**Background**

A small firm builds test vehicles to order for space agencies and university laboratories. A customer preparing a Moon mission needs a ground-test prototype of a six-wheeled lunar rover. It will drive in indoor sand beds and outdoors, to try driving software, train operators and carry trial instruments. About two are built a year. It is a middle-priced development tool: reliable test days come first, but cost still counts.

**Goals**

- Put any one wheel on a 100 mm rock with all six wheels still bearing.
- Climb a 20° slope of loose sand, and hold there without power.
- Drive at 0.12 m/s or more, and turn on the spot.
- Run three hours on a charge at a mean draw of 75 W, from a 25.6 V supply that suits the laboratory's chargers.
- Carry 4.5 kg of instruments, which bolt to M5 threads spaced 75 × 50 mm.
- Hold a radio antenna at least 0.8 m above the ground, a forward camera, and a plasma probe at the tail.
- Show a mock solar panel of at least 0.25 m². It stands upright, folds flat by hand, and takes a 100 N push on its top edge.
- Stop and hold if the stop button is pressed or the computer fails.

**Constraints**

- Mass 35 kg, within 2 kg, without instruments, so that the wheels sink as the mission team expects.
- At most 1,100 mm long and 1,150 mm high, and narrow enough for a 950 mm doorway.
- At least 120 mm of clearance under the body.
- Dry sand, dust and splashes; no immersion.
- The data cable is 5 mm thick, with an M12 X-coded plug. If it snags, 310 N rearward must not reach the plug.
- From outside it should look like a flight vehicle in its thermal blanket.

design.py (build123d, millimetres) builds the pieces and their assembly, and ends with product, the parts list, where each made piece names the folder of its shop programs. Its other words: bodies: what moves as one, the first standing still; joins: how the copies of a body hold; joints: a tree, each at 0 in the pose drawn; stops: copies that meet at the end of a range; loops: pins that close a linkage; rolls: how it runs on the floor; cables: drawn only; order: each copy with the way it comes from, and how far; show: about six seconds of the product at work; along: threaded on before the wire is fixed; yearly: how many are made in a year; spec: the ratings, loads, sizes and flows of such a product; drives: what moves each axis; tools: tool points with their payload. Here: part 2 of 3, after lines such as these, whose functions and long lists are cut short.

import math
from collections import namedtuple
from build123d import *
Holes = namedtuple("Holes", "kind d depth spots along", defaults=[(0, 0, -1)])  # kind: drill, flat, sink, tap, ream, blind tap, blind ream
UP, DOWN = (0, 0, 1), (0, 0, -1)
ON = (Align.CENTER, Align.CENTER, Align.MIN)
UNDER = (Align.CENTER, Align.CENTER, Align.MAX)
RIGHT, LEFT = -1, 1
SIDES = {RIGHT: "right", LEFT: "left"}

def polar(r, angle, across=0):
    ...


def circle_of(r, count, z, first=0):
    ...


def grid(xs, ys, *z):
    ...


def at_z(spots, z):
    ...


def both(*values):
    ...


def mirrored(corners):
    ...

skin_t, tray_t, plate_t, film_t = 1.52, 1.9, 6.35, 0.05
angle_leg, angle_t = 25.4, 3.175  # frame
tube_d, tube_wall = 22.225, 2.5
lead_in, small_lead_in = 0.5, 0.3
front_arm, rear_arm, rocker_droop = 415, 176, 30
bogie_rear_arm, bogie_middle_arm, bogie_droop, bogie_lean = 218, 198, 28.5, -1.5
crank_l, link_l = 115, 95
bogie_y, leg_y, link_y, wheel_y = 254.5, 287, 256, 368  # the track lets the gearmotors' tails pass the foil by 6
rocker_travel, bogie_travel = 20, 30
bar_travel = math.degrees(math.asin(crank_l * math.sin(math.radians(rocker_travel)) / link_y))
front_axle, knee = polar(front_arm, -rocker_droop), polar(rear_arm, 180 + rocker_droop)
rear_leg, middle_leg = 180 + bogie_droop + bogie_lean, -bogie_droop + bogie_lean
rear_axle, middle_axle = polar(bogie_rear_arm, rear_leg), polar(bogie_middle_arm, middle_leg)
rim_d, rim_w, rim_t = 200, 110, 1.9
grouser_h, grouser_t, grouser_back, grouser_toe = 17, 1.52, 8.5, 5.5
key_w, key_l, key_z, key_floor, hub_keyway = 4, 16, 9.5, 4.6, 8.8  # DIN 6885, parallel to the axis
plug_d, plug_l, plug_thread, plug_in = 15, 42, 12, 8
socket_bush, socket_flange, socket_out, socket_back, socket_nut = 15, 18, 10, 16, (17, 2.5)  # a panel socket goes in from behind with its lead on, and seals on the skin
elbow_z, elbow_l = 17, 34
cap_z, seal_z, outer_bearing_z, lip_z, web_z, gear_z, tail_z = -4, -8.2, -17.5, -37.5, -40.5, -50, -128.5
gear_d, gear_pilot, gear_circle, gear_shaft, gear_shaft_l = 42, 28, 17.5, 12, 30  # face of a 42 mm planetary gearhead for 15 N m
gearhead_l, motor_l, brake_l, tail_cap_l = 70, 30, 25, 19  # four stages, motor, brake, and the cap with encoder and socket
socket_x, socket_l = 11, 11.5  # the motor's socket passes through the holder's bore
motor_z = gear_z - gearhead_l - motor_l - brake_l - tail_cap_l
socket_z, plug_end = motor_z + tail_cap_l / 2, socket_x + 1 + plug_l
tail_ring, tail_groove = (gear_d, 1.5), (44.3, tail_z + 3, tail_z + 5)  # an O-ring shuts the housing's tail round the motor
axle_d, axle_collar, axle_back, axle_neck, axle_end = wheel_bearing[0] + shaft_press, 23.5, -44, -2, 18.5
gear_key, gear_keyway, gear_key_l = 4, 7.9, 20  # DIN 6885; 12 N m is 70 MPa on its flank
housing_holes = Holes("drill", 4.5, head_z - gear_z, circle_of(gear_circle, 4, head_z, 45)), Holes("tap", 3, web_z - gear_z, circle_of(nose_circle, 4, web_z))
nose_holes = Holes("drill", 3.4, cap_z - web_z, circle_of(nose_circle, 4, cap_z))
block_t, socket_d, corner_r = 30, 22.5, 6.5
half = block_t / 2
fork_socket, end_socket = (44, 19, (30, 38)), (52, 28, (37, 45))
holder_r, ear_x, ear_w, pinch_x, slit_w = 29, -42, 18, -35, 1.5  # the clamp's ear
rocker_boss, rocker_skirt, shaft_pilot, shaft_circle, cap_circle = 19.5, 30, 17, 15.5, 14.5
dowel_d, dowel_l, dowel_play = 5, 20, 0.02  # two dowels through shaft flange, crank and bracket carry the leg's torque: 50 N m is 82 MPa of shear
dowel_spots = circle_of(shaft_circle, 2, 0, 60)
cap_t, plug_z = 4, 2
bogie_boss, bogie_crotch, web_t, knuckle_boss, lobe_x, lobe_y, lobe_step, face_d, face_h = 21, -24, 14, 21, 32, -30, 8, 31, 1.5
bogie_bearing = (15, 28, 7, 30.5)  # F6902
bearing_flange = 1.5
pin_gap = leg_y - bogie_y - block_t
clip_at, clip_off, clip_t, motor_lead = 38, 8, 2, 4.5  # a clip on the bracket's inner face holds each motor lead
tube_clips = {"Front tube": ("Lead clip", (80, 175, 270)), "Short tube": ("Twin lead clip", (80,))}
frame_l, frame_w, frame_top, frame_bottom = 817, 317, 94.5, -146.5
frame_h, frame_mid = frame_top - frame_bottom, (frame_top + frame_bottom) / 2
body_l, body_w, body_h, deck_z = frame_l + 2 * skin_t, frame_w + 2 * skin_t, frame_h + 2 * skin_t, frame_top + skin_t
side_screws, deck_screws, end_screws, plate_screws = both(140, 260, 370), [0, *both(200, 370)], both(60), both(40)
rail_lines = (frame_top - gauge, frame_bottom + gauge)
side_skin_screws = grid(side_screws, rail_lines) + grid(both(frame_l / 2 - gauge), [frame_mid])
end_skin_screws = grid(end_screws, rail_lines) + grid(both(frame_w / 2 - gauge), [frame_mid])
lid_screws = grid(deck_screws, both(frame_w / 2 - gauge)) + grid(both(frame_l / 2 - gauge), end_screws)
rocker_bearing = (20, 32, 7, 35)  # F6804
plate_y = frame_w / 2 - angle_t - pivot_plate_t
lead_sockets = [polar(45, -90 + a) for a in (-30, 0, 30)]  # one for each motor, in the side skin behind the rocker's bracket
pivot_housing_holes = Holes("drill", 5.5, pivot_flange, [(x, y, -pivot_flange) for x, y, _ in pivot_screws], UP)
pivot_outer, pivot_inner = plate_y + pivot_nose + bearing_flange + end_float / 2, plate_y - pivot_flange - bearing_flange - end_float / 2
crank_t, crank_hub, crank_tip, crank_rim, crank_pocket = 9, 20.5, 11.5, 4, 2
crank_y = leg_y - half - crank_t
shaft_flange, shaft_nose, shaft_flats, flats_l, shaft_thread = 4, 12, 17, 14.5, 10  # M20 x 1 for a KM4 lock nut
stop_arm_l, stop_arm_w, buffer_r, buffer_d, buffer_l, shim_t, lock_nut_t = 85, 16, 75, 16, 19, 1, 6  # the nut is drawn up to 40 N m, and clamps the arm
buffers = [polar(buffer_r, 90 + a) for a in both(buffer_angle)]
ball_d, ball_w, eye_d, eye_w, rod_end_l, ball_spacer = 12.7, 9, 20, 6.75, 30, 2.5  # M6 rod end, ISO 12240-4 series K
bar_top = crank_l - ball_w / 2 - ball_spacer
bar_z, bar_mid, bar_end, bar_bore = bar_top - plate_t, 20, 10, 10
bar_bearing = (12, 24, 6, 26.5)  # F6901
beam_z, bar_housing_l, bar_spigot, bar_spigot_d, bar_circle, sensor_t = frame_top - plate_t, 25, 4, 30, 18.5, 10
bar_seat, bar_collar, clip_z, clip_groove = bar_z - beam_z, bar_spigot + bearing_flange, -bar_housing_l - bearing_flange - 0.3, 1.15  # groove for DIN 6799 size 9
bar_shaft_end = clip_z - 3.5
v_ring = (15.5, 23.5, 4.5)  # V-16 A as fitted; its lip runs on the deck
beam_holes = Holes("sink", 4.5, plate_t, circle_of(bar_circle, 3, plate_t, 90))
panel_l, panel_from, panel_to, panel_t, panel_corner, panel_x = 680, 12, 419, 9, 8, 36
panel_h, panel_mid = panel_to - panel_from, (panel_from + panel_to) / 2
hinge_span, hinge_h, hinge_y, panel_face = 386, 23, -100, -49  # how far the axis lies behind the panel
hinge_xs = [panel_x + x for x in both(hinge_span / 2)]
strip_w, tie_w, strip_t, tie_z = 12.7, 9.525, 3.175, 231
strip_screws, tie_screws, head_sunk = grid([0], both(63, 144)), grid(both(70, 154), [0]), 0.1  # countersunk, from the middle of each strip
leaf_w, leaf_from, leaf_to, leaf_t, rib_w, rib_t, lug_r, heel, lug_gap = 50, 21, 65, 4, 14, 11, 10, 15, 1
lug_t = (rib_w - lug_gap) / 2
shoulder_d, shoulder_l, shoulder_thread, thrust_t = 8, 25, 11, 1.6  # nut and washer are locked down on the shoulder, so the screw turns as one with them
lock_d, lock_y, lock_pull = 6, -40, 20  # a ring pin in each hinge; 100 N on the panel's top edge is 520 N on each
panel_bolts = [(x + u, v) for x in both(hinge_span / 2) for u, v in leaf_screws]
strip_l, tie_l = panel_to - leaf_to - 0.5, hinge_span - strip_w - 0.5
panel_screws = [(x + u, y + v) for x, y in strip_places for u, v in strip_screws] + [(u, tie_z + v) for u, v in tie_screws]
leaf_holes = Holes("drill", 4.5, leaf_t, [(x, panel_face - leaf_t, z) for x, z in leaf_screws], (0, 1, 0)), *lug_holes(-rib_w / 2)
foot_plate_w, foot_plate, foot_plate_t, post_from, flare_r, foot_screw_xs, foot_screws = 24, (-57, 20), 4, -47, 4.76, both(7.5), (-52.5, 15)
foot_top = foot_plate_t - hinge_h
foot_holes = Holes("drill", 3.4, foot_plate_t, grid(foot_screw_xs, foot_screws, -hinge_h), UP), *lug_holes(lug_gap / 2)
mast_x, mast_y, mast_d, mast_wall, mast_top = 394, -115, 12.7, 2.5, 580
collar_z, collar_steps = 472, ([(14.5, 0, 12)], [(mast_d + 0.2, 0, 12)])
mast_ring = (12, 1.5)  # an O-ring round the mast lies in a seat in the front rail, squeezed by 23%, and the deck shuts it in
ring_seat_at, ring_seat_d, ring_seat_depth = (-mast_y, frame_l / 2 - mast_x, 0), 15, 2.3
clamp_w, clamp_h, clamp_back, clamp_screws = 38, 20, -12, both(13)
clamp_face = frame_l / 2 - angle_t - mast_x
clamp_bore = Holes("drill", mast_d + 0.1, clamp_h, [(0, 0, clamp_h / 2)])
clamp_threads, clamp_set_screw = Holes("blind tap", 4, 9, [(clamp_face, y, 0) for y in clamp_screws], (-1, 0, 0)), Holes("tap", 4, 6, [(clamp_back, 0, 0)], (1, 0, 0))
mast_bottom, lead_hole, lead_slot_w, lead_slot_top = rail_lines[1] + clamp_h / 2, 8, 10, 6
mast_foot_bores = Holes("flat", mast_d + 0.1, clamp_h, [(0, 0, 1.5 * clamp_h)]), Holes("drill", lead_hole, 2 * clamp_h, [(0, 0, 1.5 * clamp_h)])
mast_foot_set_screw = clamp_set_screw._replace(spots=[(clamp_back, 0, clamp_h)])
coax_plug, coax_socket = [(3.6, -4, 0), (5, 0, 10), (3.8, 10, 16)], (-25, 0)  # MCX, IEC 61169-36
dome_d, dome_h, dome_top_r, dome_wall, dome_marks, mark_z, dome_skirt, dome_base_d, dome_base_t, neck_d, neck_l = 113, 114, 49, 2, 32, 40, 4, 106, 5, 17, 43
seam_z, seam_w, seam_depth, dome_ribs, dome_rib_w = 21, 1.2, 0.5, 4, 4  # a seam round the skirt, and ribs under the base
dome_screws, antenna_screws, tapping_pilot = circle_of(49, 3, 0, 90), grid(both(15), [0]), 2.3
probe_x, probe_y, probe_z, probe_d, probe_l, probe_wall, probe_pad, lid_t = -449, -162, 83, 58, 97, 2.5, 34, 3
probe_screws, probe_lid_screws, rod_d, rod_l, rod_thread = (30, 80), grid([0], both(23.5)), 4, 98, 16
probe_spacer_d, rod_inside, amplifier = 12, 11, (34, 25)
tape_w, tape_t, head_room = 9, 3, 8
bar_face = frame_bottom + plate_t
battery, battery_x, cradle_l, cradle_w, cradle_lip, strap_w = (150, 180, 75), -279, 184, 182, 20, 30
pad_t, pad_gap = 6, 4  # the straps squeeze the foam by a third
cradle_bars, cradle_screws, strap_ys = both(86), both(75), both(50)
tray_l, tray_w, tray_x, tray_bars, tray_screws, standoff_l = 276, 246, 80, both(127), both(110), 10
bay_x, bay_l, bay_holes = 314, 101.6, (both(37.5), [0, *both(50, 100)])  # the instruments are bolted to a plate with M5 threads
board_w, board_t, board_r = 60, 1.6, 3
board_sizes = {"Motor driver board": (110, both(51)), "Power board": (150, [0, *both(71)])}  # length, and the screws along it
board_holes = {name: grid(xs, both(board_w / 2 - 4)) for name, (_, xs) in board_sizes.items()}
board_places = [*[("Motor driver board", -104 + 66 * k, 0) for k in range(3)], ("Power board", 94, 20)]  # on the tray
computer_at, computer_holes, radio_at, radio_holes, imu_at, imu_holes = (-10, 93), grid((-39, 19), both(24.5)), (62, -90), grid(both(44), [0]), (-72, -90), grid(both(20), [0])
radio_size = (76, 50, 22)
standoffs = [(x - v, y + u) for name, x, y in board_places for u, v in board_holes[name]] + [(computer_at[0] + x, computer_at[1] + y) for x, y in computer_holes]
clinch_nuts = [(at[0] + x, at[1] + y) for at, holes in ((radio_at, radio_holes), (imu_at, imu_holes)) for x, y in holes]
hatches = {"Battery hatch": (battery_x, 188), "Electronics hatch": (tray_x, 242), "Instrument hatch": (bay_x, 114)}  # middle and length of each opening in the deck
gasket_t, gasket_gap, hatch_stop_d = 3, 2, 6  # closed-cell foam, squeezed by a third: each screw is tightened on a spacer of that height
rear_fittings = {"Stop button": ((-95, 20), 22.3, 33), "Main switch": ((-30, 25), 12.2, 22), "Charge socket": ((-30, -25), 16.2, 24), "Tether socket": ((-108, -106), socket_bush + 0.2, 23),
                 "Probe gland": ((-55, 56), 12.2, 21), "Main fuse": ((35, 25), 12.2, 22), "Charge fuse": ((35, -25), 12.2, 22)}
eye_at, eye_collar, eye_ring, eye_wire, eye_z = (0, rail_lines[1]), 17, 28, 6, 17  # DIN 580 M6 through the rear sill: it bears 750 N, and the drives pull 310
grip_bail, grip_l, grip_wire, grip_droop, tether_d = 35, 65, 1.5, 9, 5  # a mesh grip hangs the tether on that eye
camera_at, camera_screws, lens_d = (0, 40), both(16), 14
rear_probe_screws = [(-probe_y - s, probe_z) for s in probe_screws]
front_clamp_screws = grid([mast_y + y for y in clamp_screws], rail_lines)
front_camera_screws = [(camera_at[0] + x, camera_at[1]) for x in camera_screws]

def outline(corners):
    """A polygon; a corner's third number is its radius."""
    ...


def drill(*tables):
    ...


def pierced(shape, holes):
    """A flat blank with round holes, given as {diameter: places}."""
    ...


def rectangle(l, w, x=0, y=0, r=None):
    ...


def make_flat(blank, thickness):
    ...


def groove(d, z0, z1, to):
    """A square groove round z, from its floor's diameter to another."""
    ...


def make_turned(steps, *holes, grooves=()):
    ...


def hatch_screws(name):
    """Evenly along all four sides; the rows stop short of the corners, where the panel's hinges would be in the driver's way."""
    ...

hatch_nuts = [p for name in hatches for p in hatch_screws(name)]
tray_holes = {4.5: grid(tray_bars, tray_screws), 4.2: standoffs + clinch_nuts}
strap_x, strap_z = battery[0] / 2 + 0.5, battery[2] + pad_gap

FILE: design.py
def make_strap():
    t, toe = tray_t, cradle_l / 2
    with BuildPart() as strap:
        side = [(strap_x, strap_z, t), (strap_x, 0, 2 * t), (toe, 0), (toe, t), (strap_x + t, t, t), (strap_x + t, strap_z + t, 2 * t)]
        extrude(Plane.XZ * outline(mirrored(side)), strap_w / 2, both=True)
        drill(Holes("drill", 4.5, t, grid(cradle_bars, [0], t)))
    return strap.part


def pad_blank():
    return rectangle(battery[0] - 20, strap_w, r=3)


def make_battery_pad():
    return make_flat(pad_blank(), pad_t)


def make_board(name):
    return make_flat(pierced(rectangle(board_sizes[name][0], board_w, r=board_r), {3.2: board_holes[name]}), board_t)


# ======== Panel

def panel_outline():
    return rectangle(panel_l, panel_h, 0, panel_mid, panel_corner)


def panel_blank():
    return pierced(panel_outline(), {4.5: panel_bolts})


panel_pilots = Holes("drill", 2.1, panel_t, at_z(panel_screws, panel_t))


def make_panel_board():
    with BuildPart() as board:
        extrude(panel_blank(), panel_t, dir=UP)
        drill(panel_pilots)
    return board.part


def make_back_film():
    return make_flat(panel_blank(), film_t)


def strip_holes(screws):
    return Holes("sink", 3.2, strip_t, at_z(screws, strip_t))


def make_strip(width, height, screws):
    with BuildPart() as strip:
        Box(width, height, strip_t, align=ON)
        drill(strip_holes(screws))
    return strip.part


def make_upright_strip():
    return make_strip(strip_w, strip_l, strip_screws)


def make_cross_strip():
    return make_strip(tie_l, tie_w, tie_screws)


def leaf_outline():
    return outline(mirrored([(rib_w / 2, -lug_r), (rib_w / 2, leaf_from, 8.2), (leaf_w / 2, leaf_from, 3), (leaf_w / 2, leaf_to, 3)]))


def make_hinge_leaf():
    with BuildPart() as leaf:
        extrude(Plane.XZ.offset(-panel_face) * leaf_outline(), leaf_t, dir=(0, -1, 0))
        with Locations((0, panel_face, -lug_r)):
            Box(rib_w, rib_t, leaf_to + lug_r, align=(Align.CENTER, Align.MAX, Align.MIN))
        with Locations((-rib_w / 2, panel_face, 0)):
            Box(lug_t, heel - panel_face, 2 * lug_r, align=(Align.MIN, Align.MIN, Align.CENTER))
        drill(*leaf_holes)
    return leaf.part


def foot_lap(past=0):
    """Room for the leaf's lug: it lies on the ledge when the panel is upright, and its heel meets the ledge's end when the panel is flat."""
    y, z, floor = lug_r + past, lug_r + past, foot_top + 0.5
    return outline([(post_from - past, -lug_r), (-lug_r, -lug_r), (-lug_r, floor, 2.5), (y, floor), (y, z), (post_from - past, z)])


def make_hinge_foot():
    side = [(foot_plate_w / 2, -hinge_h), (foot_plate_w / 2, foot_top), (rib_w / 2, foot_top, flare_r), (rib_w / 2, lug_r)]
    with BuildPart() as foot:
        extrude(Pos(0, 0, -hinge_h) * rectangle(foot_plate_w, foot_plate[1] - foot_plate[0], 0, sum(foot_plate) / 2, 3), foot_plate_t, dir=UP)
        extrude(Plane.XZ.offset(-post_from) * outline(mirrored(side)), lug_r - post_from, dir=(0, 1, 0))
        extrude(Plane.YZ.offset(lug_gap / 2) * foot_lap(1), rib_w, dir=(-1, 0, 0), mode=Mode.SUBTRACT)
        drill(*foot_holes)
    return foot.part


# ======== Mast, dome and probe

def make_mast():
    with BuildPart() as mast:
        with BuildSketch():
            Circle(mast_d / 2)
            Circle(mast_d / 2 - mast_wall, mode=Mode.SUBTRACT)
        extrude(amount=mast_top - mast_bottom)
    return mast.part


def make_mast_collar():
    return make_turned(collar_steps)


def clamp_outline():
    return rectangle(clamp_face - clamp_back, clamp_w, (clamp_face + clamp_back) / 2, 0, 2)


def make_mast_clamp():
    with BuildPart() as clamp:
        extrude(clamp_outline(), clamp_h / 2, both=True)
        drill(clamp_bore, clamp_threads, clamp_set_screw)
    return clamp.part


def lead_slot():
    """Open to the rear."""
    with BuildSketch() as slot:
        with Locations((clamp_back, 0)):
            SlotCenterToCenter(-2 * clamp_back, lead_slot_w)
    return slot.sketch


def make_mast_foot():
    with BuildPart() as foot:
        extrude(Pos(0, 0, -clamp_h / 2) * clamp_outline(), 2 * clamp_h, dir=UP)
        extrude(Pos(0, 0, lead_slot_top) * lead_slot(), clamp_h, dir=DOWN, mode=Mode.SUBTRACT)
        drill(*mast_foot_bores, clamp_threads, mast_foot_set_screw)
    return foot.part


def make_dome():
    centre = dome_h - dome_top_r
    lean = math.degrees(math.acos(dome_top_r / math.hypot(dome_d / 2, centre)) - math.atan2(centre, dome_d / 2))
    with BuildPart() as dome:
        for wall, mode in ((0, Mode.ADD), (dome_wall, Mode.SUBTRACT)):
            with BuildSketch(Plane.XZ):
                with BuildLine():
                    crown = CenterArc((0, centre), dome_top_r - wall, lean, 90 - lean)
                    Polyline(crown @ 1, (0, 0), (dome_d / 2 - wall, 0), crown @ 0)
                make_face()
            revolve(axis=Axis.Z, mode=mode)
        with BuildSketch(Plane.XY.offset(dome_skirt + dome_base_t)):
            with PolarLocations(math.hypot(*dome_screws[0]), len(dome_screws), 90):
                add(outline([(-4, -4, 3), (5, -4), (5, 4), (-4, 4, 3)]))
        extrude(amount=10)
        drill(Holes("drill", tapping_pilot, 10, [(x, y, dome_skirt + dome_base_t) for x, y, _ in dome_screws], UP))
        with Locations((0, 0, mark_z)):
            with PolarLocations(dome_d / 2 - mark_z * math.tan(math.radians(lean)), dome_marks):
                Box(1.4, 3, 7, rotation=(0, -lean, 0), mode=Mode.SUBTRACT)
        groove(dome_d - 2 * (seam_z * math.tan(math.radians(lean)) + seam_depth), seam_z - seam_w / 2, seam_z + seam_w / 2, dome_d)
    return dome.part


def make_dome_base():
    """z = 0 is the top of the mast."""
    with BuildPart() as base:
        Cylinder(dome_base_d / 2, dome_base_t, align=ON)
        chamfer(base.edges().sort_by(Axis.Z)[0], lead_in)
        Cylinder(neck_d / 2, neck_l, align=UNDER)
        fillet(base.edges().filter_by(GeomType.CIRCLE).group_by(Axis.Z)[1].sort_by(SortBy.RADIUS)[0], 3)
        with PolarLocations(0, dome_ribs, 45):
            Box(dome_base_d / 2 - 1, dome_rib_w, dome_skirt, align=(Align.MIN, Align.CENTER, Align.MAX))
        Cylinder(mast_d / 2 + 0.15, neck_l, align=UNDER, mode=Mode.SUBTRACT)
        drill(Holes("drill", lead_hole, dome_base_t, [(0, 0, 0)], UP), Holes("drill", 3.4, dome_base_t, dome_screws + antenna_threads.spots, UP))
    return base.part


def make_probe_housing():
    """z runs inboard from its closed end; the pad on +x faces the body."""
    with BuildPart() as housing:
        Cylinder(probe_d / 2, probe_l, align=ON)
        chamfer(housing.edges().sort_by(Axis.Z)[0], 1)
        Box(probe_pad, 16, probe_l, align=(Align.MIN, Align.CENTER, Align.MIN))
        with BuildSketch(Plane.XY.offset(lid_t)):
            Circle(probe_d / 2 - probe_wall)
            with Locations(*probe_lid_screws):
                Circle(4, mode=Mode.SUBTRACT)
        extrude(amount=probe_l, mode=Mode.SUBTRACT)
        drill(Holes("drill", rod_d + 0.4, lid_t, [(0, 0, 0)], UP), Holes("drill", 5, 9, [(probe_pad, 0, z) for z in probe_screws], (-1, 0, 0)),
              Holes("drill", tapping_pilot, 10, [(*p, probe_l) for p in probe_lid_screws]))
    return housing.part


def make_probe_lid():
    return make_flat(pierced(Circle(probe_d / 2), {3.4: probe_lid_screws, 4: [(0, 0)]}), lid_t)


def make_probe_rod():
    with BuildPart() as rod:
        Cylinder(rod_d / 2, rod_l, align=ON)
        with Locations((0, 0, rod_l)):
            Cylinder(3.5, 3, align=UNDER)
    return rod.part


# ======== Bought parts

HEADS = {"ISO4762": {3: (5.5, 3), 4: (7, 4), 5: (8.5, 5), 6: (10, 6)}, "ISO7380": {3: (5.7, 1.65), 4: (7.6, 2.2), 5: (9.5, 2.75), 6: (10.5, 3.3)}, "TAPPING": {2.9: (5.5, 2.4)}}


def make_screw(kind, d, length):
    r = d / 2
    if kind == "ISO4026":
        head = [(r, 0), (0, 0)]
    elif kind == "ISO10642":
        head = [(r, -0.62 * d), (1.12 * d, 0), (0, 0)]
    elif kind == "WOOD":
        head = [(r, -r), (d, 0), (0, 0)]
    else:
        w, h = HEADS[kind][d]
        head = [(r, 0), (w / 2, 0), *([(w / 2, 0.9 * h), (0.45 * w, h)] if kind == "ISO4762" else [(w / 2, 0.15 * h), (0.45 * w, 0.4 * h), (0.2 * w, h)]), (0, h)]
    tip = [(0.1, -length), (r, 1.2 * d - length)] if kind == "WOOD" else [(0.78 * r, -length), (r, 0.12 * d - length)]
    with BuildPart() as screw:
        revolve(Plane.XZ * outline([(0, -length), *tip, *head]), Axis.Z)
    return screw.part


def make_rivet(d, grip):
    with BuildPart() as rivet:
        head = [(d / 2, 0), (0.87 * d, 0), (0.6 * d, 0.4 * d), (0, 0.6 * d)]
        revolve(Plane.XZ * outline(head + [(r, -grip - z) for r, z in head[::-1]]), Axis.Z)
    return rivet.part


def make_round(*steps, bore_d=0):
    """Cylinders along z, each (diameter, from, to)."""
    with BuildPart() as piece:
        for d, z0, z1 in steps:
            with Locations((0, 0, z0)):
                Cylinder(d / 2, z1 - z0, align=ON)
        if bore_d:
            Hole(bore_d / 2)
    return piece.part


def make_ring(bore_d, d, t):
    return make_round((d, 0, t), bore_d=bore_d)


def make_nut(d, flats, t):
    with BuildPart() as nut:
        with BuildSketch():
            RegularPolygon(flats / 2, 6, major_radius=False)
            Circle(d / 2, mode=Mode.SUBTRACT)
        extrude(amount=t)
    return nut.part


def make_lock_nut():
    with BuildPart() as nut:
        Cylinder(16, lock_nut_t, align=ON)
        Hole(rocker_bearing[0] / 2)
        with PolarLocations(16, 4):
            Box(4, 4, lock_nut_t, align=ON, mode=Mode.SUBTRACT)
    return nut.part


def ring_d(size):
    return size[0] + 0.32 * (size[1] - size[0])


def race(r, w):
    return [(r, w / 2 - 1.4), (r - 0.7, w / 2 - 0.7), (r - 0.7, w / 2 + 0.7), (r, w / 2 + 1.4)]


def make_inner_ring(size):
    r, land, w = size[0] / 2, ring_d(size) / 2, size[2]
    with BuildPart() as ring:
        revolve(Plane.XZ * outline([(r, 0.3), (r + 0.3, 0), (land, 0), *race(land, w), (land, w), (r + 0.3, w), (r, w - 0.3)]), Axis.Z)
    return ring.part


def make_outer_ring(size):
    """With its balls and seals; a flange is at the top."""
    _, d, w, *flange = size
    r, lip, seal_r = d / 2, d / 2 - 1.6, ring_d(size) / 2 + 0.05
    top = [(r, w - bearing_flange), (flange[0] / 2, w - bearing_flange), (flange[0] / 2, w)] if flange else [(r, w - 0.3), (r - 0.3, w)]
    with BuildPart() as ring:
        revolve(Plane.XZ * outline([(seal_r, 0.3), (lip, 0.3), (lip, 0), (r - 0.3, 0), (r, 0.3), *top, (lip, w), (lip, w - 0.3), (seal_r, w - 0.3), *race(seal_r, w)[::-1]]), Axis.Z)
    return ring.part


gear_threads = Holes("tap", 4, 10, circle_of(gear_circle, 4, gear_z, 45))


def make_gearmotor():
    """Gearhead, motor and brake, with a seam behind each; the socket stands in a step of the encoder's cap."""
    with BuildPart() as case:
        add(make_round((gear_d, motor_z, gear_z), (gear_pilot, gear_z, gear_z + 2)))
        for length in (gearhead_l, gearhead_l + motor_l, gearhead_l + motor_l + brake_l):
            groove(gear_d - 1, gear_z - length, gear_z - length + 1, 2 * gear_d)
        with Locations((socket_x, 0, motor_z)):
            Box(gear_d, gear_d, tail_cap_l, align=(Align.MIN, Align.CENTER, Align.MIN), mode=Mode.SUBTRACT)
        with BuildSketch(Plane.YZ.offset(socket_x)):
            with Locations((0, socket_z)):
                Circle(plug_thread / 2)
        extrude(amount=socket_l)
        drill(gear_threads, Holes("drill", gear_shaft + 0.1, 12, [(0, 0, gear_z + 2)]))
    return case.part


def make_gearmotor_shaft():
    with BuildPart() as shaft:
        add(make_round((gear_shaft, gear_z - 10, gear_z + gear_shaft_l)))
        with Locations((0, 0, axle_back + 0.5)):
            Box(gear_keyway - 0.2, gear_key, gear_key_l, align=(Align.MIN, Align.CENTER, Align.MIN))
    return shaft.part


plug_steps = (plug_d, 0, 14), (plug_d - 2, 14, plug_l - 10), (motor_lead + 3.5, plug_l - 10, plug_l)


def make_motor_plug():
    with BuildPart() as plug:
        add(make_round(*plug_steps, bore_d=motor_lead))
        Cylinder(plug_thread / 2, socket_l - 1, align=ON, mode=Mode.SUBTRACT)
    return plug.part


def make_body_plug():
    return make_round((plug_thread, -plug_in, 0), *plug_steps, bore_d=motor_lead)


def make_tether_plug():
    """Angled: its cable leaves along x."""
    with BuildPart() as plug:
        add(make_round((plug_thread, -plug_in, 0), (plug_d, 0, 9), (plug_d - 1, 9, elbow_z + plug_d / 2)))
        for d, length in ((plug_d - 3, elbow_l - 10), (tether_d + 3.5, elbow_l)):
            with BuildSketch(Plane.YZ):
                with Locations((0, elbow_z)):
                    Circle(d / 2)
            extrude(amount=length)
    return plug.part


def make_panel_socket():
    """z = 0 is the inside of the skin."""
    with BuildPart() as socket:
        add(make_round((socket_bush - 1, -socket_back, -3), (socket_flange, -3, 0), (socket_bush, 0, socket_out)))
        drill(Holes("flat", plug_thread, plug_in + 1, [(0, 0, socket_out)]))
    return socket.part


def make_eye_bolt():
    """The ring stands in the plane of y and z."""
    with BuildPart() as bolt:
        add(make_round((6, -13, 0), (eye_collar, 0, 6)))
        with Locations((0, 0, eye_z)):
            Torus((eye_ring - eye_wire) / 2, eye_wire / 2, rotation=(0, 90, 0))
    return bolt.part


def make_cable_grip():
    """The bail's bend lies round the origin, and the mesh sleeve along x."""
    r, ferrule = eye_wire / 2 + grip_wire / 2 + 0.1, 6
    with BuildPart() as grip:
        with BuildLine() as bail:
            Line((grip_bail + ferrule / 2, r), (0, r))
            CenterArc((0, 0), r, 90, 180)
            Line((0, -r), (grip_bail + ferrule / 2, -r))
        with BuildSketch(Plane.YZ.offset(grip_bail + ferrule / 2)):
            with Locations((r, 0)):
                Circle(grip_wire / 2)
        sweep(path=bail.line)
        for d, length in ((2 * r + grip_wire + 1, ferrule), (tether_d + 1.2, grip_l)):
            with BuildSketch(Plane.YZ.offset(grip_bail)):
                Circle(d / 2)
                Circle(tether_d / 2, mode=Mode.SUBTRACT)
            extrude(amount=length)
    return grip.part


def make_lead_clip(*lanes):
    """Its screw is on z; a lead runs along x on each of these sides."""
    r, ys = motor_lead / 2, [*both(4), *[lane * clip_off for lane in lanes]]
    with BuildPart() as clip:
        with BuildSketch(Plane.YZ):
            add(outline([(min(ys), 0), (max(ys), 0), (max(ys), clip_t), (min(ys), clip_t)]))
            with Locations(*[(lane * clip_off, r + 1) for lane in lanes]):
                Circle(r + 1)
                Circle(r, mode=Mode.SUBTRACT)
        extrude(amount=4, both=True)
        drill(Holes("drill", 3.4, clip_t, [(0, 0, clip_t)]))
    return clip.part


def make_dowel():
    with BuildPart() as dowel:
        Cylinder(dowel_d / 2, dowel_l, align=ON)
        chamfer(dowel.edges().filter_by(GeomType.CIRCLE), lead_in)
    return dowel.part


def make_o_ring(bore_d, cord):
    with BuildPart() as ring:
        Torus((bore_d + cord) / 2, cord / 2)
    return ring.part


def make_v_ring():
    """z = 0 is the deck, which bends the lip back; the bore is under the shaft's size."""
    r, lip, h = (v_ring[0] - 0.5) / 2, v_ring[1] / 2, v_ring[2]
    with BuildPart() as ring:
        revolve(Plane.XZ * outline([(r, 1.5), (lip - 0.6, -0.3), (lip, 0.5), (r + 1.5, 2), (lip, 2), (lip - 1.5, h), (r, h)]), Axis.Z)
    return ring.part


def make_wrap_tape():
    with BuildPart() as tape:
        Box(body_l, body_h, tape_t, align=ON)
        Box(body_l - 2 * tape_w, body_h - 2 * tape_w, tape_t, align=ON, mode=Mode.SUBTRACT)
    return tape.part


def make_lock_pin():
    with BuildPart() as pin:
        add(make_round((lock_d, -rib_w - 4, 0), (9, 0, 8)))
        with Locations((0, 0, 15)):
            Torus(10, 0.8, rotation=(0, 90, 0))
    return pin.part


def make_key():
    with BuildPart() as key:
        with BuildSketch():
            SlotOverall(key_l, key_w)
        extrude(amount=key_w)
    return key.part


def make_rod_end():
    """The ball's middle is the origin; the shank runs along x."""
    with BuildPart() as end:
        Cylinder(eye_d / 2, eye_w)
        for d, start in ((10, 9), (12, rod_end_l - 5)):
            with BuildSketch(Plane.YZ.offset(start)):
                Circle(d / 2)
            extrude(amount=rod_end_l - start)
        Sphere(ball_d / 2 + 0.03, mode=Mode.SUBTRACT)
        drill(Holes("tap", 6, 14, [(rod_end_l, 0, 0)], (-1, 0, 0)))
    return end.part


def make_rod_end_ball():
    with BuildPart() as ball:
        Sphere(ball_d / 2)
        Box(ball_d, ball_d, ball_w, mode=Mode.INTERSECT)
        Hole(3.01)
    return ball.part


def make_e_clip():
    with BuildPart() as clip:
        add(make_ring(9, 18.5, 1.1))
        Box(10, 7.7, 3, align=(Align.MIN, Align.CENTER, Align.CENTER), mode=Mode.SUBTRACT)
    return clip.part


def make_screw_plug():
    with BuildPart() as plug:
        add(make_round((10, -8, 0), (14, 0, 3)))
        with BuildSketch(Plane.XY.offset(3)):
            RegularPolygon(2.5, 6, major_radius=False)
        extrude(amount=-5, mode=Mode.SUBTRACT)
    return plug.part


def make_shoulder_screw():
    with BuildPart() as screw:
        add(make_round((6, -shoulder_l - shoulder_thread, -shoulder_l), (shoulder_d - 0.02, -shoulder_l, 0), (13, 0, 5.5)))
        with BuildSketch(Plane.XY.offset(5.5)):
            RegularPolygon(2, 6, major_radius=False)
        extrude(amount=-3.3, mode=Mode.SUBTRACT)
    return screw.part


def make_angle_sensor():
    with BuildPart() as sensor:
        Cylinder(22, sensor_t, align=UNDER)
        drill(Holes("drill", 28, 6.5, [(0, 0, 0)]), Holes("drill", 3.4, sensor_t, circle_of(bar_circle, 2, 0)))
    return sensor.part


def make_flanged_unit(size, holes, flange_t=2):
    with BuildPart() as unit:
        Box(*size, align=ON)
        Box(2 * holes[-1][0] + 10, size[1], flange_t, align=ON)
        drill(Holes("drill", 3.4, flange_t, [(*p, flange_t) for p in holes]))
    return unit.part


def make_radio():
    plug_nose, depth, _ = coax_plug[0]
    with BuildPart() as radio:
        add(make_flanged_unit(radio_size, radio_holes))
        drill(Holes("flat", plug_nose, 0.5 - depth, [(*coax_socket, radio_size[2])]))
    return radio.part


def make_battery():
    with BuildPart() as pack:
        Box(*battery, align=ON)
        fillet(pack.edges(), 4)
        with BuildSketch(Plane.XZ):  # the carrying handle
            with Locations((0, battery[2])):
                RectangleRounded(126, 76, 16)
                RectangleRounded(120, 70, 13, mode=Mode.SUBTRACT)
        extrude(amount=12.5, both=True)
    return pack.part


def make_computer():
    with BuildPart() as computer:
        add(make_flat(pierced(rectangle(85, 56, r=3), {3.2: computer_holes}), board_t))
        for size, at in (((19, 52, 15), (33, 0)), ((30, 30, 10), (-10, 0)), ((50, 5, 8), (-10, -24.5))):  # ports, heat sink, header
            with Locations((*at, board_t)):
                Box(*size, align=ON)
    return computer.part


camera_threads = Holes("tap", 3, 6, grid(camera_screws, [0], 0))


def make_camera():
    with BuildPart() as camera:
        Box(40, 30, 24, align=UNDER)
        Cylinder(lens_d / 2, 4, align=ON)
        drill(camera_threads)
    return camera.part


def make_main_switch():
    with BuildPart() as switch:
        Box(30, 18, 24, align=UNDER)
        add(make_round((12, 0, 11), (5, 11, 26)))
    return switch.part


def make_gland():
    return make_round((12, -8, 0), (17, 0, 3.5), (12, 3.5, 5.5), (16.7, 5.5, 22), bore_d=6.5)


def make_fuse_holder():
    return make_round((11.5, -38, -12), (12, -12, 0), (16, 0, 3), (13, 3, 12))


antenna_threads = Holes("tap", 3, 7, [(*p, 0) for p in antenna_screws], UP)


def make_antenna():
    with BuildPart() as antenna:
        Cylinder(10, 80, align=ON)
        Cylinder(20, antenna_threads.depth, align=ON)
        drill(antenna_threads)
    return antenna.part



rocker_lift = 5.6
spoke_angles = {(RIGHT, "front"): 7, (RIGHT, "middle"): 22, (RIGHT, "rear"): 30, (LEFT, "front"): 14, (LEFT, "middle"): 34, (LEFT, "rear"): 14}


def beside(frame, side, y, at=(0, 0), angle=None):
    """A place on one side, with z outboard, and x at that angle above forward; with no angle, y is up."""
    x, z = polar(1, 90 + 90 * side if angle is None else angle)
    return frame * Plane((at[0], side * y, at[1]), x_dir=(x, 0, z), z_dir=(0, side, 0)).location


def point(frame, *at):
    return (frame * Pos(*at)).position


def way(frame, *along):
    return point(frame, *along) - frame.position


def lowest(wheel):
    """Of the circle that the grousers' tips run on."""
    lean = abs(way(wheel, *UP).Z)
    return wheel.position.Z - math.hypot(rim_d / 2 + grouser_h, grouser_back) * math.sqrt(1 - lean ** 2) - lean * rim_w / 2


def settle():
    height, roll, pitch, swing, rock, bogie = 328, 0, 0, 0, {RIGHT: rocker_lift, LEFT: 0}, {RIGHT: 0, LEFT: 0}
    for _ in range(120):
        body = Pos(0, 0, height) * Rot(roll, 0, 0) * Rot(0, -pitch, 0)
        bar = body * Pos(-link_l, 0, 0) * Rot(0, 0, swing)
        rockers = {s: body * Rot(0, -rock[s], 0) for s in SIDES}
        bogies = {s: rockers[s] * Pos(knee[0], 0, knee[1]) * Rot(0, -bogie[s], 0) for s in SIDES}
        wheels = {}
        for (s, end), angle in spoke_angles.items():
            frame, at, turned = (rockers[s], front_axle, 0) if end == "front" else (bogies[s], middle_axle if end == "middle" else rear_axle, bogie[s])
            wheels[s, end] = beside(frame, s, wheel_y, at, angle - pitch - rock[s] - turned)
        over = {s: (point(rockers[s], 0, s * link_y, crank_l) - point(bar, 0, s * link_y, crank_l)).length - link_l for s in SIDES}
        gap = {k: lowest(w) for k, w in wheels.items()}
        mean = {s: (gap[s, "rear"] + gap[s, "middle"]) / 2 for s in SIDES}
        swing, rock[LEFT] = swing + 0.2 * over[RIGHT], rock[LEFT] + 0.3 * over[LEFT]
        bogie = {s: bogie[s] + 0.08 * (gap[s, "rear"] - gap[s, "middle"]) for s in SIDES}
        pitch -= 0.05 * (gap[LEFT, "front"] - mean[LEFT])
        roll -= 0.05 * (mean[LEFT] - mean[RIGHT])
        height -= (mean[LEFT] + mean[RIGHT]) / 4
    return body, bar, rockers, bogies, wheels, rock, bogie, swing


chassis, bar_frame, rockers, bogies, wheels, rocker_angle, bogie_angle, bar_angle = settle()


# ======== Where each copy sits, on which body, and in which order it goes in

places, bodies, joins, order, joints, loops, stops, drives, tyres, cables = {}, {"left rocker": []}, [], [], [], [], [], [], [], []
FLIP = Rot(180, 0, 0)


def copy(piece, body, spot):
    places.setdefault(piece, []).append(spot)
    name = f"{piece}-{len(places[piece])}"
    bodies.setdefault(body, []).append(name)
    return name


def step(steps, names, spot, along=UP, travel=40):
    steps.append({"put": names, "from": way(spot, *along), "travel": travel})
    return names


def put(steps, piece, body, spot, along=UP, travel=40):
    """One copy comes in from the side that "along" names in its own frame."""
    return step(steps, [copy(piece, body, spot)], spot, along, travel)[0]


def put_all(steps, piece, body, frame, spots, turned=Location(), along=UP, travel=40):
    return step(steps, [copy(piece, body, frame * Pos(*p) * turned) for p in spots], frame * turned, along, travel)


def put_bearing(steps, piece, spot, inner_body, outer_body, along=UP, travel=40):
    return step(steps, [copy(f"{piece} inner ring", inner_body, spot), copy(f"{piece} outer ring", outer_body, spot)], spot, along, travel)


def from_above(*moves):
    """What the last step put is lowered from above; the moves lead from its place to where the way up is clear."""
    order[-1] = {"put": order[-1]["put"], "path": [way(chassis, *move) for move in (*moves, (0, 0, 270))]}


def group(name, steps):
    order.append({"group": name, "steps": steps})
    return ["@" + name]


def join(how, first, *others):
    joins.extend([first, other, how] for other in others)


def hinge(name, on, at, axis, **more):
    joints.append({"name": name, "type": "hinge", "on": on, "moves": name, "at": at, "axis": axis, **more})


def rail_at(x, y, z, heading):
    """The flat leg points inward, the upright one toward the body's middle height."""
    return chassis * Pos(x, y, z) * Rot(0, 0, heading) * Rot(0, 180 * (z > 0), 0)


across = way(chassis, 0, -1, 0)  # turning about it lifts the nose
front, rear = (chassis * Plane((s * frame_l / 2, 0, 0), x_dir=(0, s, 0), z_dir=(s, 0, 0)).location for s in (1, -1))
fitting = {name: rear * Pos(*at) for name, (at, _, _) in rear_fittings.items()}
tether_plug, eye_bolt = fitting["Tether socket"] * Pos(0, 0, socket_out), rear * Pos(*eye_at, skin_t)

tether_grip = eye_bolt * Pos(0, 0, eye_z) * Rot(grip_droop, 0, 0) * Plane((0, 0, (eye_ring - eye_wire) / 2), x_dir=UP, z_dir=(0, 1, 0)).location
bar_pivot, bar_axis = chassis * Pos(-link_l, 0, beam_z), bar_frame * Pos(0, 0, beam_z)
probe = chassis * Plane((probe_x, probe_y, probe_z), x_dir=(1, 0, 0), z_dir=(0, 1, 0)).location
cradle, tray = chassis * Pos(battery_x, 0, bar_face), chassis * Pos(tray_x, 0, bar_face)
boards = [tray * Pos(x, y, standoff_l) * Rot(0, 0, 90) for _, x, y in board_places]
computer, radio, imu = tray * Pos(*computer_at, standoff_l), tray * Pos(*radio_at, tray_t), tray * Pos(*imu_at, tray_t)
panel_axis = chassis * Pos(0, hinge_y, deck_z + hinge_h)
antenna_plug = radio * Pos(*coax_socket, radio_size[2])
pulled = {"rear lock pin": lock_pull, "front lock pin": lock_pull}


def build_frame():
    """TIG welded in a jig, from the inside; what shows outside is dressed flush. Its threads are cut afterwards."""
    sills = [put(order, name, "chassis", rail_at(x, y, frame_bottom, heading), (0, -1, 0)) for name, x, y, heading in
             (("Long rail", 0, -frame_w / 2, 0), ("Front sill", frame_l / 2, 0, 90), ("Long rail", 0, frame_w / 2, 180), ("Rear sill", -frame_l / 2, 0, 270))]
    for name, xs in (("Cradle bar", [battery_x + x for x in cradle_bars]), ("Tray bar", [tray_x + x for x in tray_bars]), ("Instrument plate", [bay_x])):
        for bar in put_all(order, name, "chassis", chassis, grid(xs, [0], frame_bottom)):
            join("weld", bar, sills[0], sills[2])
    posts = [put(order, "Corner post", "chassis", chassis * Pos(a * frame_l / 2, b * frame_w / 2, frame_mid) * Rot(0, 0, 90 * k) * Rot(0, 90, 0), (-1, 0, 0))
             for k, (a, b) in enumerate(((-1, -1), (1, -1), (1, 1), (-1, 1)))]
    rails = [put(order, name, "chassis", rail_at(x, y, frame_top, heading), DOWN) for name, x, y, heading in
             (("Hinge rail", 0, -frame_w / 2, 0), ("Front rail", frame_l / 2, 0, 90), ("Long rail", 0, frame_w / 2, 180), ("Rear rail", -frame_l / 2, 0, 270))]
    for k, post in enumerate(posts):
        for ring in (sills, rails):
            join("weld", ring[k], ring[k - 1], post)
            join("weld", ring[k - 1], post)
    for bar in (*put_all(order, "Hinge bar", "chassis", chassis, grid(hinge_xs, [0], beam_z)), put(order, "Differential beam", "chassis", bar_pivot)):
        join("weld", bar, rails[0], rails[2])


def build_differential_pivot():
    """Built on the bench: each bearing is pressed in by its outer ring, and the shaft is dropped through."""
    steps = []
    housing = put(steps, "Differential housing", "chassis", bar_pivot)
    for spot in (bar_pivot * Pos(0, 0, bar_collar - bar_bearing[2]), bar_pivot * Pos(0, 0, bar_bearing[2] - bar_housing_l - bearing_flange) * FLIP):
        join("press", housing, put_bearing(steps, "Differential bearing", spot, "differential", "chassis")[1])
    shaft = put(steps, "Differential shaft", "differential", bar_axis, travel=60)
    put(steps, "E-clip", "differential", bar_axis * Pos(0, 0, clip_z - 1.1), (-1, 0, 0), 20)
    join("glue", shaft, put(steps, "Sensor magnet", "differential", bar_axis * Pos(0, 0, bar_shaft_end), DOWN))
    put(steps, "Angle sensor", "chassis", bar_pivot * Pos(0, 0, -bar_housing_l), DOWN)
    put_all(steps, "Cap screw M3x16, thread lock", "chassis", bar_pivot, circle_of(bar_circle, 2, -bar_housing_l - sensor_t), FLIP)
    step(order, group("differential pivot", steps), chassis, DOWN)
    put_all(order, "Countersunk screw M4x12, thread lock", "chassis", bar_pivot, beam_holes.spots)


def build_side(s):
    wall, plate, steps = beside(chassis, s, frame_w / 2), beside(chassis, s, plate_y), []
    skin = put(steps, "Side skin", "chassis", wall)
    join("glue", skin, put(steps, "Pivot gasket", "chassis", wall * FLIP))
    step(order, group(f"{SIDES[s]} skin", steps), wall)
    put_all(order, "Button screw M3x5, thread lock", "chassis", wall, at_z(side_skin_screws, skin_t))
    put(order, "Pivot plate", "chassis", plate)
    from_above((0, -s * 22.6, 0))
    put_all(order, "Button screw M4x12, thread lock", "chassis", wall, grid(plate_screws, rail_lines, skin_t))
    put_all(order, "Lead socket", "chassis", wall, lead_sockets, along=DOWN)
    put_all(order, "Panel socket nut", "chassis", wall, at_z(lead_sockets, skin_t))
    put(order, "Pivot housing", "chassis", plate)
    from_above((0, -s * 120, 0))
    put_all(order, "Cap screw M5x12, thread lock", "chassis", plate, pivot_housing_holes.spots, FLIP)
    put_all(order, "Rocker buffer", "chassis", plate, at_z(buffers, 0), FLIP)
    put_all(order, "Cap screw M6x25, thread lock", "chassis", plate, at_z(buffers, -buffer_l), FLIP)
    tape = put(order, "Wrap tape", "chassis", wall * Pos(0, frame_mid, skin_t), travel=60)
    join("glue", tape, skin, put(order, "Side wrap", "chassis", wall * Pos(0, frame_mid, skin_t + tape_t), travel=60))  # the other sheets are held by transfer tape


def build_ends():
    skin = put(order, "Front skin", "chassis", front)
    put_all(order, "Button screw M3x5, thread lock", "chassis", front, at_z(end_skin_screws, skin_t))
    for name, z in zip(("Mast clamp", "Mast foot"), rail_lines):
        put(order, name, "chassis", chassis * Pos(mast_x, mast_y, z))
        from_above((-10, 0, 0), (-50, 10, math.copysign(20, -z)))
    put_all(order, "Button screw M4x12, thread lock", "chassis", front, at_z(front_clamp_screws, skin_t))
    put(order, "Camera", "chassis", front * Pos(*camera_at), DOWN)
    put_all(order, "Button screw M3x6, thread lock", "chassis", front, at_z(front_camera_screws, skin_t))
    join("glue", skin, put(order, "Front wrap", "chassis", front * Pos(0, 0, skin_t)))
    skin = put(order, "Rear skin", "chassis", rear)
    put_all(order, "Button screw M3x5, thread lock", "chassis", rear, at_z(end_skin_screws, skin_t))
    join("glue", skin, put(order, "Rear wrap", "chassis", rear * Pos(0, 0, skin_t)))


def build_probe():
    rod, lid, steps = [], [], []
    put(rod, "Probe rod", "chassis", probe * Pos(0, 0, rod_inside) * FLIP)
    put(rod, "Nut M4", "chassis", probe * FLIP, DOWN)
    join("glue", put(lid, "Probe lid", "chassis", probe * Pos(0, 0, probe_l)), put(lid, "Probe amplifier", "chassis", probe * Pos(0, 0, probe_l) * FLIP))
    housing = put(steps, "Probe housing", "chassis", probe)
    join("press", housing, *put_all(steps, "Heat-set insert", "chassis", probe, [(probe_pad, 0, z) for z in probe_screws], Rot(0, 90, 0)))  # knurled and melted in
    step(steps, group("probe rod", rod), probe, DOWN)
    put(steps, "Lock nut M4", "chassis", probe * Pos(0, 0, lid_t), travel=110)
    step(steps, group("probe lid", lid), probe)
    put_all(steps, "Tapping screw 2.9x9.5", "chassis", probe, at_z(probe_lid_screws, probe_l + lid_t))
    put_all(order, "Probe spacer", "chassis", rear, at_z(rear_probe_screws, skin_t))
    step(order, group("probe", steps), rear)
    put_all(order, "Cap screw M4x16", "chassis", rear, at_z(rear_probe_screws, -angle_t), FLIP)
    from_above((45, 0, 0), (0, 10, 0))


def build_electrics():
    steps = []
    sheet = put(steps, "Tray", "chassis", tray)
    join("press", sheet, *put_all(steps, "Standoff", "chassis", tray, at_z(standoffs, 0), along=DOWN), *put_all(steps, "Clinch nut", "chassis", tray, at_z(clinch_nuts, 0), FLIP))  # clinched
    for name, spot in (*zip([name for name, _, _ in board_places], boards), ("Computer", computer), ("Radio", radio), ("Inertial sensor", imu)):
        put(steps, name, "chassis", spot)
    put_all(steps, "Button screw M3x6, thread lock", "chassis", tray, at_z(standoffs, standoff_l + board_t) + at_z(clinch_nuts, tray_t + 2))
    step(order, group("tray", steps), tray)
    from_above((0, 0, 20), (-6, 0, 0))
    put_all(order, "Button screw M4x8, thread lock", "chassis", tray, at_z(tray_holes[4.5], tray_t))
    put(order, "Battery cradle", "chassis", cradle, travel=260)
    put_all(order, "Button screw M4x8, thread lock", "chassis", cradle, grid(cradle_bars, cradle_screws, tray_t))
    put(order, "Battery", "chassis", cradle * Pos(0, 0, tray_t), travel=260)
    for name, y in zip(SIDES.values(), strap_ys):
        steps, seat = [], cradle * Pos(0, y, tray_t)
        join("glue", put(steps, "Battery strap", "chassis", seat), put(steps, "Battery pad", "chassis", seat * Pos(0, 0, strap_z - pad_t), DOWN, 90))
        step(order, group(f"{name} battery strap", steps), cradle, travel=260)
    put_all(order, "Button screw M4x8, thread lock", "chassis", cradle, grid(cradle_bars, strap_ys, 2 * tray_t))


def build_fittings():
    for name, nut in (("Stop button", "Stop button nut"), ("Charge socket", "Socket nut"), ("Probe gland", "Gland nut"), ("Main fuse", "Fuse holder nut"), ("Charge fuse", "Fuse holder nut")):
        put(order, name, "chassis", fitting[name] * Pos(0, 0, skin_t), travel=60)
        put(order, nut, "chassis", fitting[name] * FLIP, travel=45)
    put(order, "Main switch", "chassis", fitting["Main switch"])
    from_above((60, 0, 0))
    put(order, "Switch nut", "chassis", fitting["Main switch"] * Pos(0, 0, skin_t))
    put(order, "Tether socket", "chassis", fitting["Tether socket"], DOWN)
    put(order, "Panel socket nut", "chassis", fitting["Tether socket"] * Pos(0, 0, skin_t))
    put(order, "Eye bolt", "chassis", eye_bolt)
    put(order, "Lock nut M6", "chassis", rear * Pos(*eye_at, -angle_t) * FLIP, travel=15)
    floor = chassis * Pos(0, 0, frame_bottom) * FLIP
    skin = put(order, "Floor", "chassis", floor)
    put_all(order, "Button screw M3x5, thread lock", "chassis", floor, at_z(lid_screws, skin_t))
    join("glue", skin, put(order, "Belly wrap", "chassis", floor * Pos(0, 0, skin_t)))


def arm_of(s, end):
    """The body that carries a wheel, its frame, the plane of its tube, the tube's angle, and the axle."""
    if end == "front":
        return f"{SIDES[s]} rocker", rockers[s], leg_y, -rocker_droop, front_axle
    return f"{SIDES[s]} bogie", bogies[s], bogie_y, *((middle_leg, middle_axle) if end == "middle" else (rear_leg, rear_axle))


def upper_side(tube):
    return math.copysign(1, way(tube, 0, 1, 0).Z)


def put_clip(steps, name, body, spot, lane):
    """On an inboard face, with its lead to that side in y. It is opened, and laid round the lead."""
    clip = spot * FLIP * Rot(0, 0, 90 + 90 * lane)
    put(steps, name, body, clip, travel=15)
    put(steps, "Button screw M3x5, thread lock", body, clip * Pos(0, 0, clip_t), travel=15)


def put_tube(steps, name, body, spot, bracket):
    tube = put(steps, name, body, spot, (1, 0, 0))
    join("glue", tube, bracket)
    put_all(steps, "Button screw M3x6, thread lock", body, spot, grid(fork_socket[2], [0], half))
    clip, xs = tube_clips.get(name, (None, ()))
    for x in xs:
        put_clip(steps, clip, body, spot * Pos(x, 0, -tube_d / 2), -upper_side(spot))
    return tube


def put_tube_end(steps, name, body, spot, tube):
    end = put(steps, name, body, spot, (-1, 0, 0))
    join("glue", tube, end)
    put_all(steps, "Button screw M3x6, thread lock", body, spot, grid(end_socket[2], [0], half))
    return end


def build_arm(steps, s, end, bracket):
    """A tube, its holder."""
    body, frame, y, angle, axle_at = arm_of(s, end)
    wheel, spin, mount, seat = f"{SIDES[s]} {end} wheel", wheels[s, end], beside(frame, s, wheel_y, axle_at, angle + 180), beside(frame, s, y, axle_at, angle + 180)
    spindle, nose, drive = [], [], []
    axle = put(spindle, "Axle", wheel, spin)
    for z, along in ((web_z, DOWN), (outer_bearing_z, UP)):
        join("press", axle, put_bearing(spindle, "Wheel bearing", mount * Pos(0, 0, z), wheel, body, along)[0])
    sleeve = put(nose, "Bearing nose", body, mount)
    step(nose, group(f"{SIDES[s]} {end} axle", spindle), mount, DOWN, 70)
    join("press", sleeve, put(nose, "Lip seal", body, mount * Pos(0, 0, seal_z)))  # the seal is sold 0.2 over its bore, and drawn as fitted
    housing = put(drive, "Drive housing", body, mount)
    put(drive, "Tail O-ring", body, mount * Pos(0, 0, sum(tail_groove[1:]) / 2), DOWN, 15)
    motor = step(drive, [copy("Gearmotor", body, mount), copy("Gearmotor shaft", wheel, spin)], mount, DOWN, 120)
    put_all(drive, "Cap screw M4x12, thread lock", body, mount, housing_holes[0].spots)
    step(drive, group(f"{SIDES[s]} {end} nose", nose), mount)
    put_all(drive, "Cap screw M3x45, thread lock", body, mount, nose_holes.spots, travel=60)
    put(drive, "Hub key", wheel, spin * Pos(key_floor, 0, key_z) * Rot(0, 90, 0), travel=20)
    arm = beside(frame, s, y, angle=angle)
    join("clamp", put_tube_end(steps, "Motor holder", body, seat, put_tube(steps, f"{end.capitalize()} tube", body, arm, bracket)), housing)
    step(steps, group(f"{SIDES[s]} {end} drive", drive), mount, travel=140)
    put(steps, "Motor plug", body, mount * Pos(plug_end - plug_l, 0, socket_z) * Rot(0, 90, 0), travel=15)
    if end != "front":
        put_clip(steps, "Lead clip", body, arm * Pos(clip_at, 0, -half), upper_side(arm))
    put(steps, "Set screw M4x6, thread lock", body, seat * Pos(0, holder_r, 0) * Rot(-90, 0, 0), travel=20)
    put(steps, "Cap screw M4x16, thread lock", body, seat * Pos(pinch_x, ear_w / 2, 0) * Rot(-90, 0, 0))
    hinge(wheel, body, spin.position, -across)
    drives.append({"joint": wheel, "by": motor, "rated": 6, "peak": 12, "speed": 72, "brake": True})


def put_pin_screw(steps, body, face):
    put(steps, "Large washer M6", body, face)
    put(steps, "Button screw M6x12, thread lock", body, face * Pos(0, 0, 1.6))


def build_leg(s):
    """At both pivots the outer bearing and the spacer go onto the shaft first, and the inner bearing follows when that is in its bore."""
    rocker, bogie, steps, carriage = f"{SIDES[s]} rocker", f"{SIDES[s]} bogie", [], []
    centre, crank, pin = beside(rockers[s], s, leg_y), beside(rockers[s], s, crank_y), beside(rockers[s], s, leg_y - half, knee)
    hub = beside(bogies[s] * Rot(0, -bogie_lean, 0), s, bogie_y)
    claws = put(carriage, "Bogie bracket", bogie, hub)
    for end in ("middle", "rear"):
        build_arm(carriage, s, end, claws)
    bracket = put(steps, "Rocker bracket", rocker, centre)
    join("press", bracket, *put_all(steps, "Dowel pin", rocker, crank, at_z(dowel_spots, -shaft_flange), along=DOWN))
    put(steps, "Crank", rocker, crank, DOWN)
    put(steps, "Rocker shaft", rocker, crank, DOWN)
    put_all(steps, "Cap screw M4x20, thread lock", rocker, crank, circle_of(shaft_circle, 4, -shaft_flange), FLIP, travel=150)
    build_arm(steps, s, "front", bracket)
    tube = put_tube(steps, "Short tube", rocker, beside(rockers[s], s, leg_y, angle=180 + rocker_droop), bracket)
    knuckle = put_tube_end(steps, f"{SIDES[s].capitalize()} knuckle", rocker, beside(rockers[s], s, leg_y, knee, rocker_droop), tube)
    put(steps, "Rocker cap", rocker, centre * Pos(0, 0, half))
    put_all(steps, "Button screw M3x8, thread lock", rocker, centre, circle_of(cap_circle, 6, half + cap_t, 30))
    put(steps, "Screw plug", rocker, centre * Pos(0, 0, half + plug_z))
    put(steps, "Bogie pin", rocker, pin, DOWN)
    put_pin_screw(steps, rocker, pin * Pos(0, 0, block_t + face_h))
    put_bearing(steps, "Bogie bearing", hub * Pos(0, 0, half - bogie_bearing[2]), rocker, bogie, DOWN)
    put(steps, "Bogie spacer", rocker, hub * Pos(0, 0, bogie_bearing[2] - half), DOWN)
    step(steps, group(bogie, carriage), pin, DOWN, 160)
    put_bearing(steps, "Bogie bearing", hub * FLIP * Pos(0, 0, half - bogie_bearing[2]), rocker, bogie)
    put_pin_screw(steps, rocker, pin * Pos(0, 0, -pin_gap - block_t) * FLIP)
    inner_seat = beside(chassis, s, pivot_inner + rocker_bearing[2])
    put_bearing(steps, "Rocker bearing", beside(chassis, s, pivot_outer - rocker_bearing[2]), rocker, "chassis", DOWN, 140)
    put(steps, "Rocker spacer", rocker, inner_seat, DOWN, 140)
    step(order, group(f"{SIDES[s]} leg", steps), centre, travel=150)
    put_bearing(order, "Rocker bearing", inner_seat * FLIP, rocker, "chassis")
    put_all(order, "Body plug", "chassis", beside(chassis, s, frame_w / 2), at_z(lead_sockets, socket_out), travel=12)
    y, inside = pivot_inner, []
    for name, t in (("Shim ring", shim_t), ("Stop arm", plate_t), ("Shaft nut, thread lock", lock_nut_t)):
        y -= t
        inside.append(put(order, name, rocker, beside(rockers[s], s, y), DOWN))
    rocker_range, bogie_range = [a - rocker_angle[s] for a in both(rocker_travel)], [a - bogie_angle[s] for a in both(bogie_travel)]
    pivot = {"on": rocker, "moves": "chassis", "axis": -across} if s == LEFT else {}
    hinge(rocker, "chassis", centre.position, across, range=rocker_range, holds_by="load")  # rockers, bogies and bar are free, and the ground under the wheels sets them
    joints[-1].update(pivot)
    hinge(bogie, rocker, hub.position, across, range=bogie_range, holds_by="load")
    stops.extend({"joint": rocker, "at": a, "between": [inside[1], f"Rocker buffer-{k}"]} for a, k in zip(rocker_range, (1, 2) if s == RIGHT else (4, 3)))
    stops.extend({"joint": bogie, "at": a, "between": [claws, knuckle]} for a in bogie_range)


def build_deck():
    deck = chassis * Pos(0, 0, frame_top)
    put(order, "Mast", "chassis", chassis * Pos(mast_x, mast_y, mast_bottom), travel=260)
    put_all(order, "Set screw M4x6, thread lock", "chassis", chassis, [(mast_x - mast_d / 2 - 6, mast_y, z) for z in (rail_lines[0], rail_lines[1] + clamp_h)], Rot(0, -90, 0))
    from_above((-20, 0, 0))
    put(order, "Mast O-ring", "chassis", deck * Pos(mast_x, mast_y, mast_ring[1] / 2 - ring_seat_depth), travel=500)  # greased, and led over the mast's end on a fitting cone
    steps = []
    skin = put(steps, "Deck", "chassis", deck)
    join("press", skin, *put_all(steps, "Clinch nut", "chassis", deck, at_z(hatch_nuts, 0), FLIP))  # clinched
    step(order, group("deck", steps), deck, travel=500)
    put_all(order, "Button screw M3x5, thread lock", "chassis", deck, at_z(lid_screws, skin_t))
    join("glue", skin, put(order, "Deck wrap", "chassis", deck * Pos(0, 0, skin_t), travel=500))


def build_leads():
    """The antenna's lead has come down the mast; the tether's grip is hooked into the eye."""
    join("press", "Radio-1", put(order, "Antenna plug", "chassis", antenna_plug, travel=10))
    put(order, "Tether plug", "chassis", tether_plug)
    order.append({"put": [copy("Cable grip", "chassis", tether_grip)], "in_place": "opened"})
    join("linked", "Cable grip-1", "Eye bolt-1")


def build_hatches():
    """They come off with the panel upright, and open the way to the battery, the boards, the rocker nuts, the instruments and the mast's screws."""
    seat = chassis * Pos(0, 0, deck_z + gasket_gap)
    for name in hatches:
        steps = []
        lid = put(steps, name, "chassis", seat)
        join("glue", lid, put(steps, f"{name} wrap", "chassis", seat * Pos(0, 0, skin_t)), put(steps, f"{name} gasket", "chassis", seat * Pos(0, 0, -gasket_t), DOWN))
        join("glue", lid, *put_all(steps, "Hatch stop", "chassis", seat, at_z(hatch_screws(name), -gasket_gap), along=DOWN))
        step(order, group(name.lower(), steps), seat)
        from_above((0, 0, 5), (0, 25, 0))
        put_all(order, "Button screw M3x8, thread lock", "chassis", seat, at_z(hatch_screws(name), skin_t))


def build_dome():
    top = chassis * Pos(mast_x, mast_y, mast_top)
    join("glue", "Mast-1", put(order, "Mast collar", "chassis", chassis * Pos(mast_x, mast_y, collar_z), travel=115))
    steps, lid = [], top * Pos(0, 0, dome_base_t)
    join("glue", "Mast-1", put(steps, "Dome base", "chassis", top))
    put(steps, "Antenna", "chassis", lid)
    put_all(steps, "Button screw M3x12", "chassis", top, antenna_threads.spots, FLIP, travel=60)
    put(steps, "Dome", "chassis", top * Pos(0, 0, -dome_skirt), travel=100)
    put_all(steps, "Tapping screw 2.9x13", "chassis", top, dome_screws, FLIP)
    step(order, group("dome", steps), top, travel=60)


def build_differential():
    join("press", "Differential shaft-1", put(order, "V-ring", "differential", bar_frame * Pos(0, 0, deck_z)))
    put(order, "Differential bar", "differential", bar_frame * Pos(0, 0, bar_z))
    put(order, "Large washer M6", "differential", bar_frame * Pos(0, 0, bar_top))
    put(order, "Button screw M6x12, thread lock", "differential", bar_frame * Pos(0, 0, bar_top + 1.6))
    hinge("differential", "chassis", bar_pivot.position, way(chassis, *UP), range=[a - bar_angle for a in both(bar_travel)], holds_by="load")
    for s in SIDES:
        rocker, link, steps = f"{SIDES[s]} rocker", f"{SIDES[s]} link", []
        ends = (rocker, beside(rockers[s], s, link_y, (0, crank_l))), ("differential", bar_frame * Pos(0, s * link_y, crank_l))
        (_, tip), (_, eye) = ends
        put(steps, "Link rod", link, Plane((tip.position + eye.position) / 2, z_dir=tip.position - eye.position).location)
        for (body, ball), (_, other) in (ends, ends[::-1]):
            shank = (other.position - ball.position).normalized()
            head = Plane(ball.position, x_dir=shank, z_dir=shank.cross(way(ball, *UP)).cross(shank)).location
            put(steps, "Jam nut M6", link, head * Pos(rod_end_l, 0, 0) * Rot(0, 90, 0), DOWN)
            step(steps, [copy("Rod end", link, head), copy("Rod end ball", body, ball)], head, (-1, 0, 0))
        put(order, "Ball spacer", rocker, tip * Pos(0, 0, ball_w / 2), DOWN, 20)
        put(order, "Ball spacer", "differential", eye * FLIP * Pos(0, 0, ball_w / 2), DOWN, 20)
        step(order, group(link, steps), eye)
        put(order, "Cap screw M6x30", rocker, tip * Pos(0, 0, crank_y + crank_t - link_y))
        put(order, "Lock nut M6", rocker, tip * FLIP * Pos(0, 0, ball_w / 2), travel=20)
        put(order, "Button screw M6x25", "differential", eye * Pos(0, 0, ball_w / 2))
        put(order, "Lock nut M6", "differential", eye * FLIP * Pos(0, 0, crank_l - bar_z), travel=20)
        joints.append({"name": link, "type": "ball", "on": rocker, "moves": link, "at": tip.position, "axis": way(tip, *UP), "range": {"tilt": [-8, 8], "lean": [-8, 8], "turn": [-35, 35]}})
        loops.append({"between": [link, "differential"], "type": "ball", "at": eye.position, "axis": way(eye, *UP)})
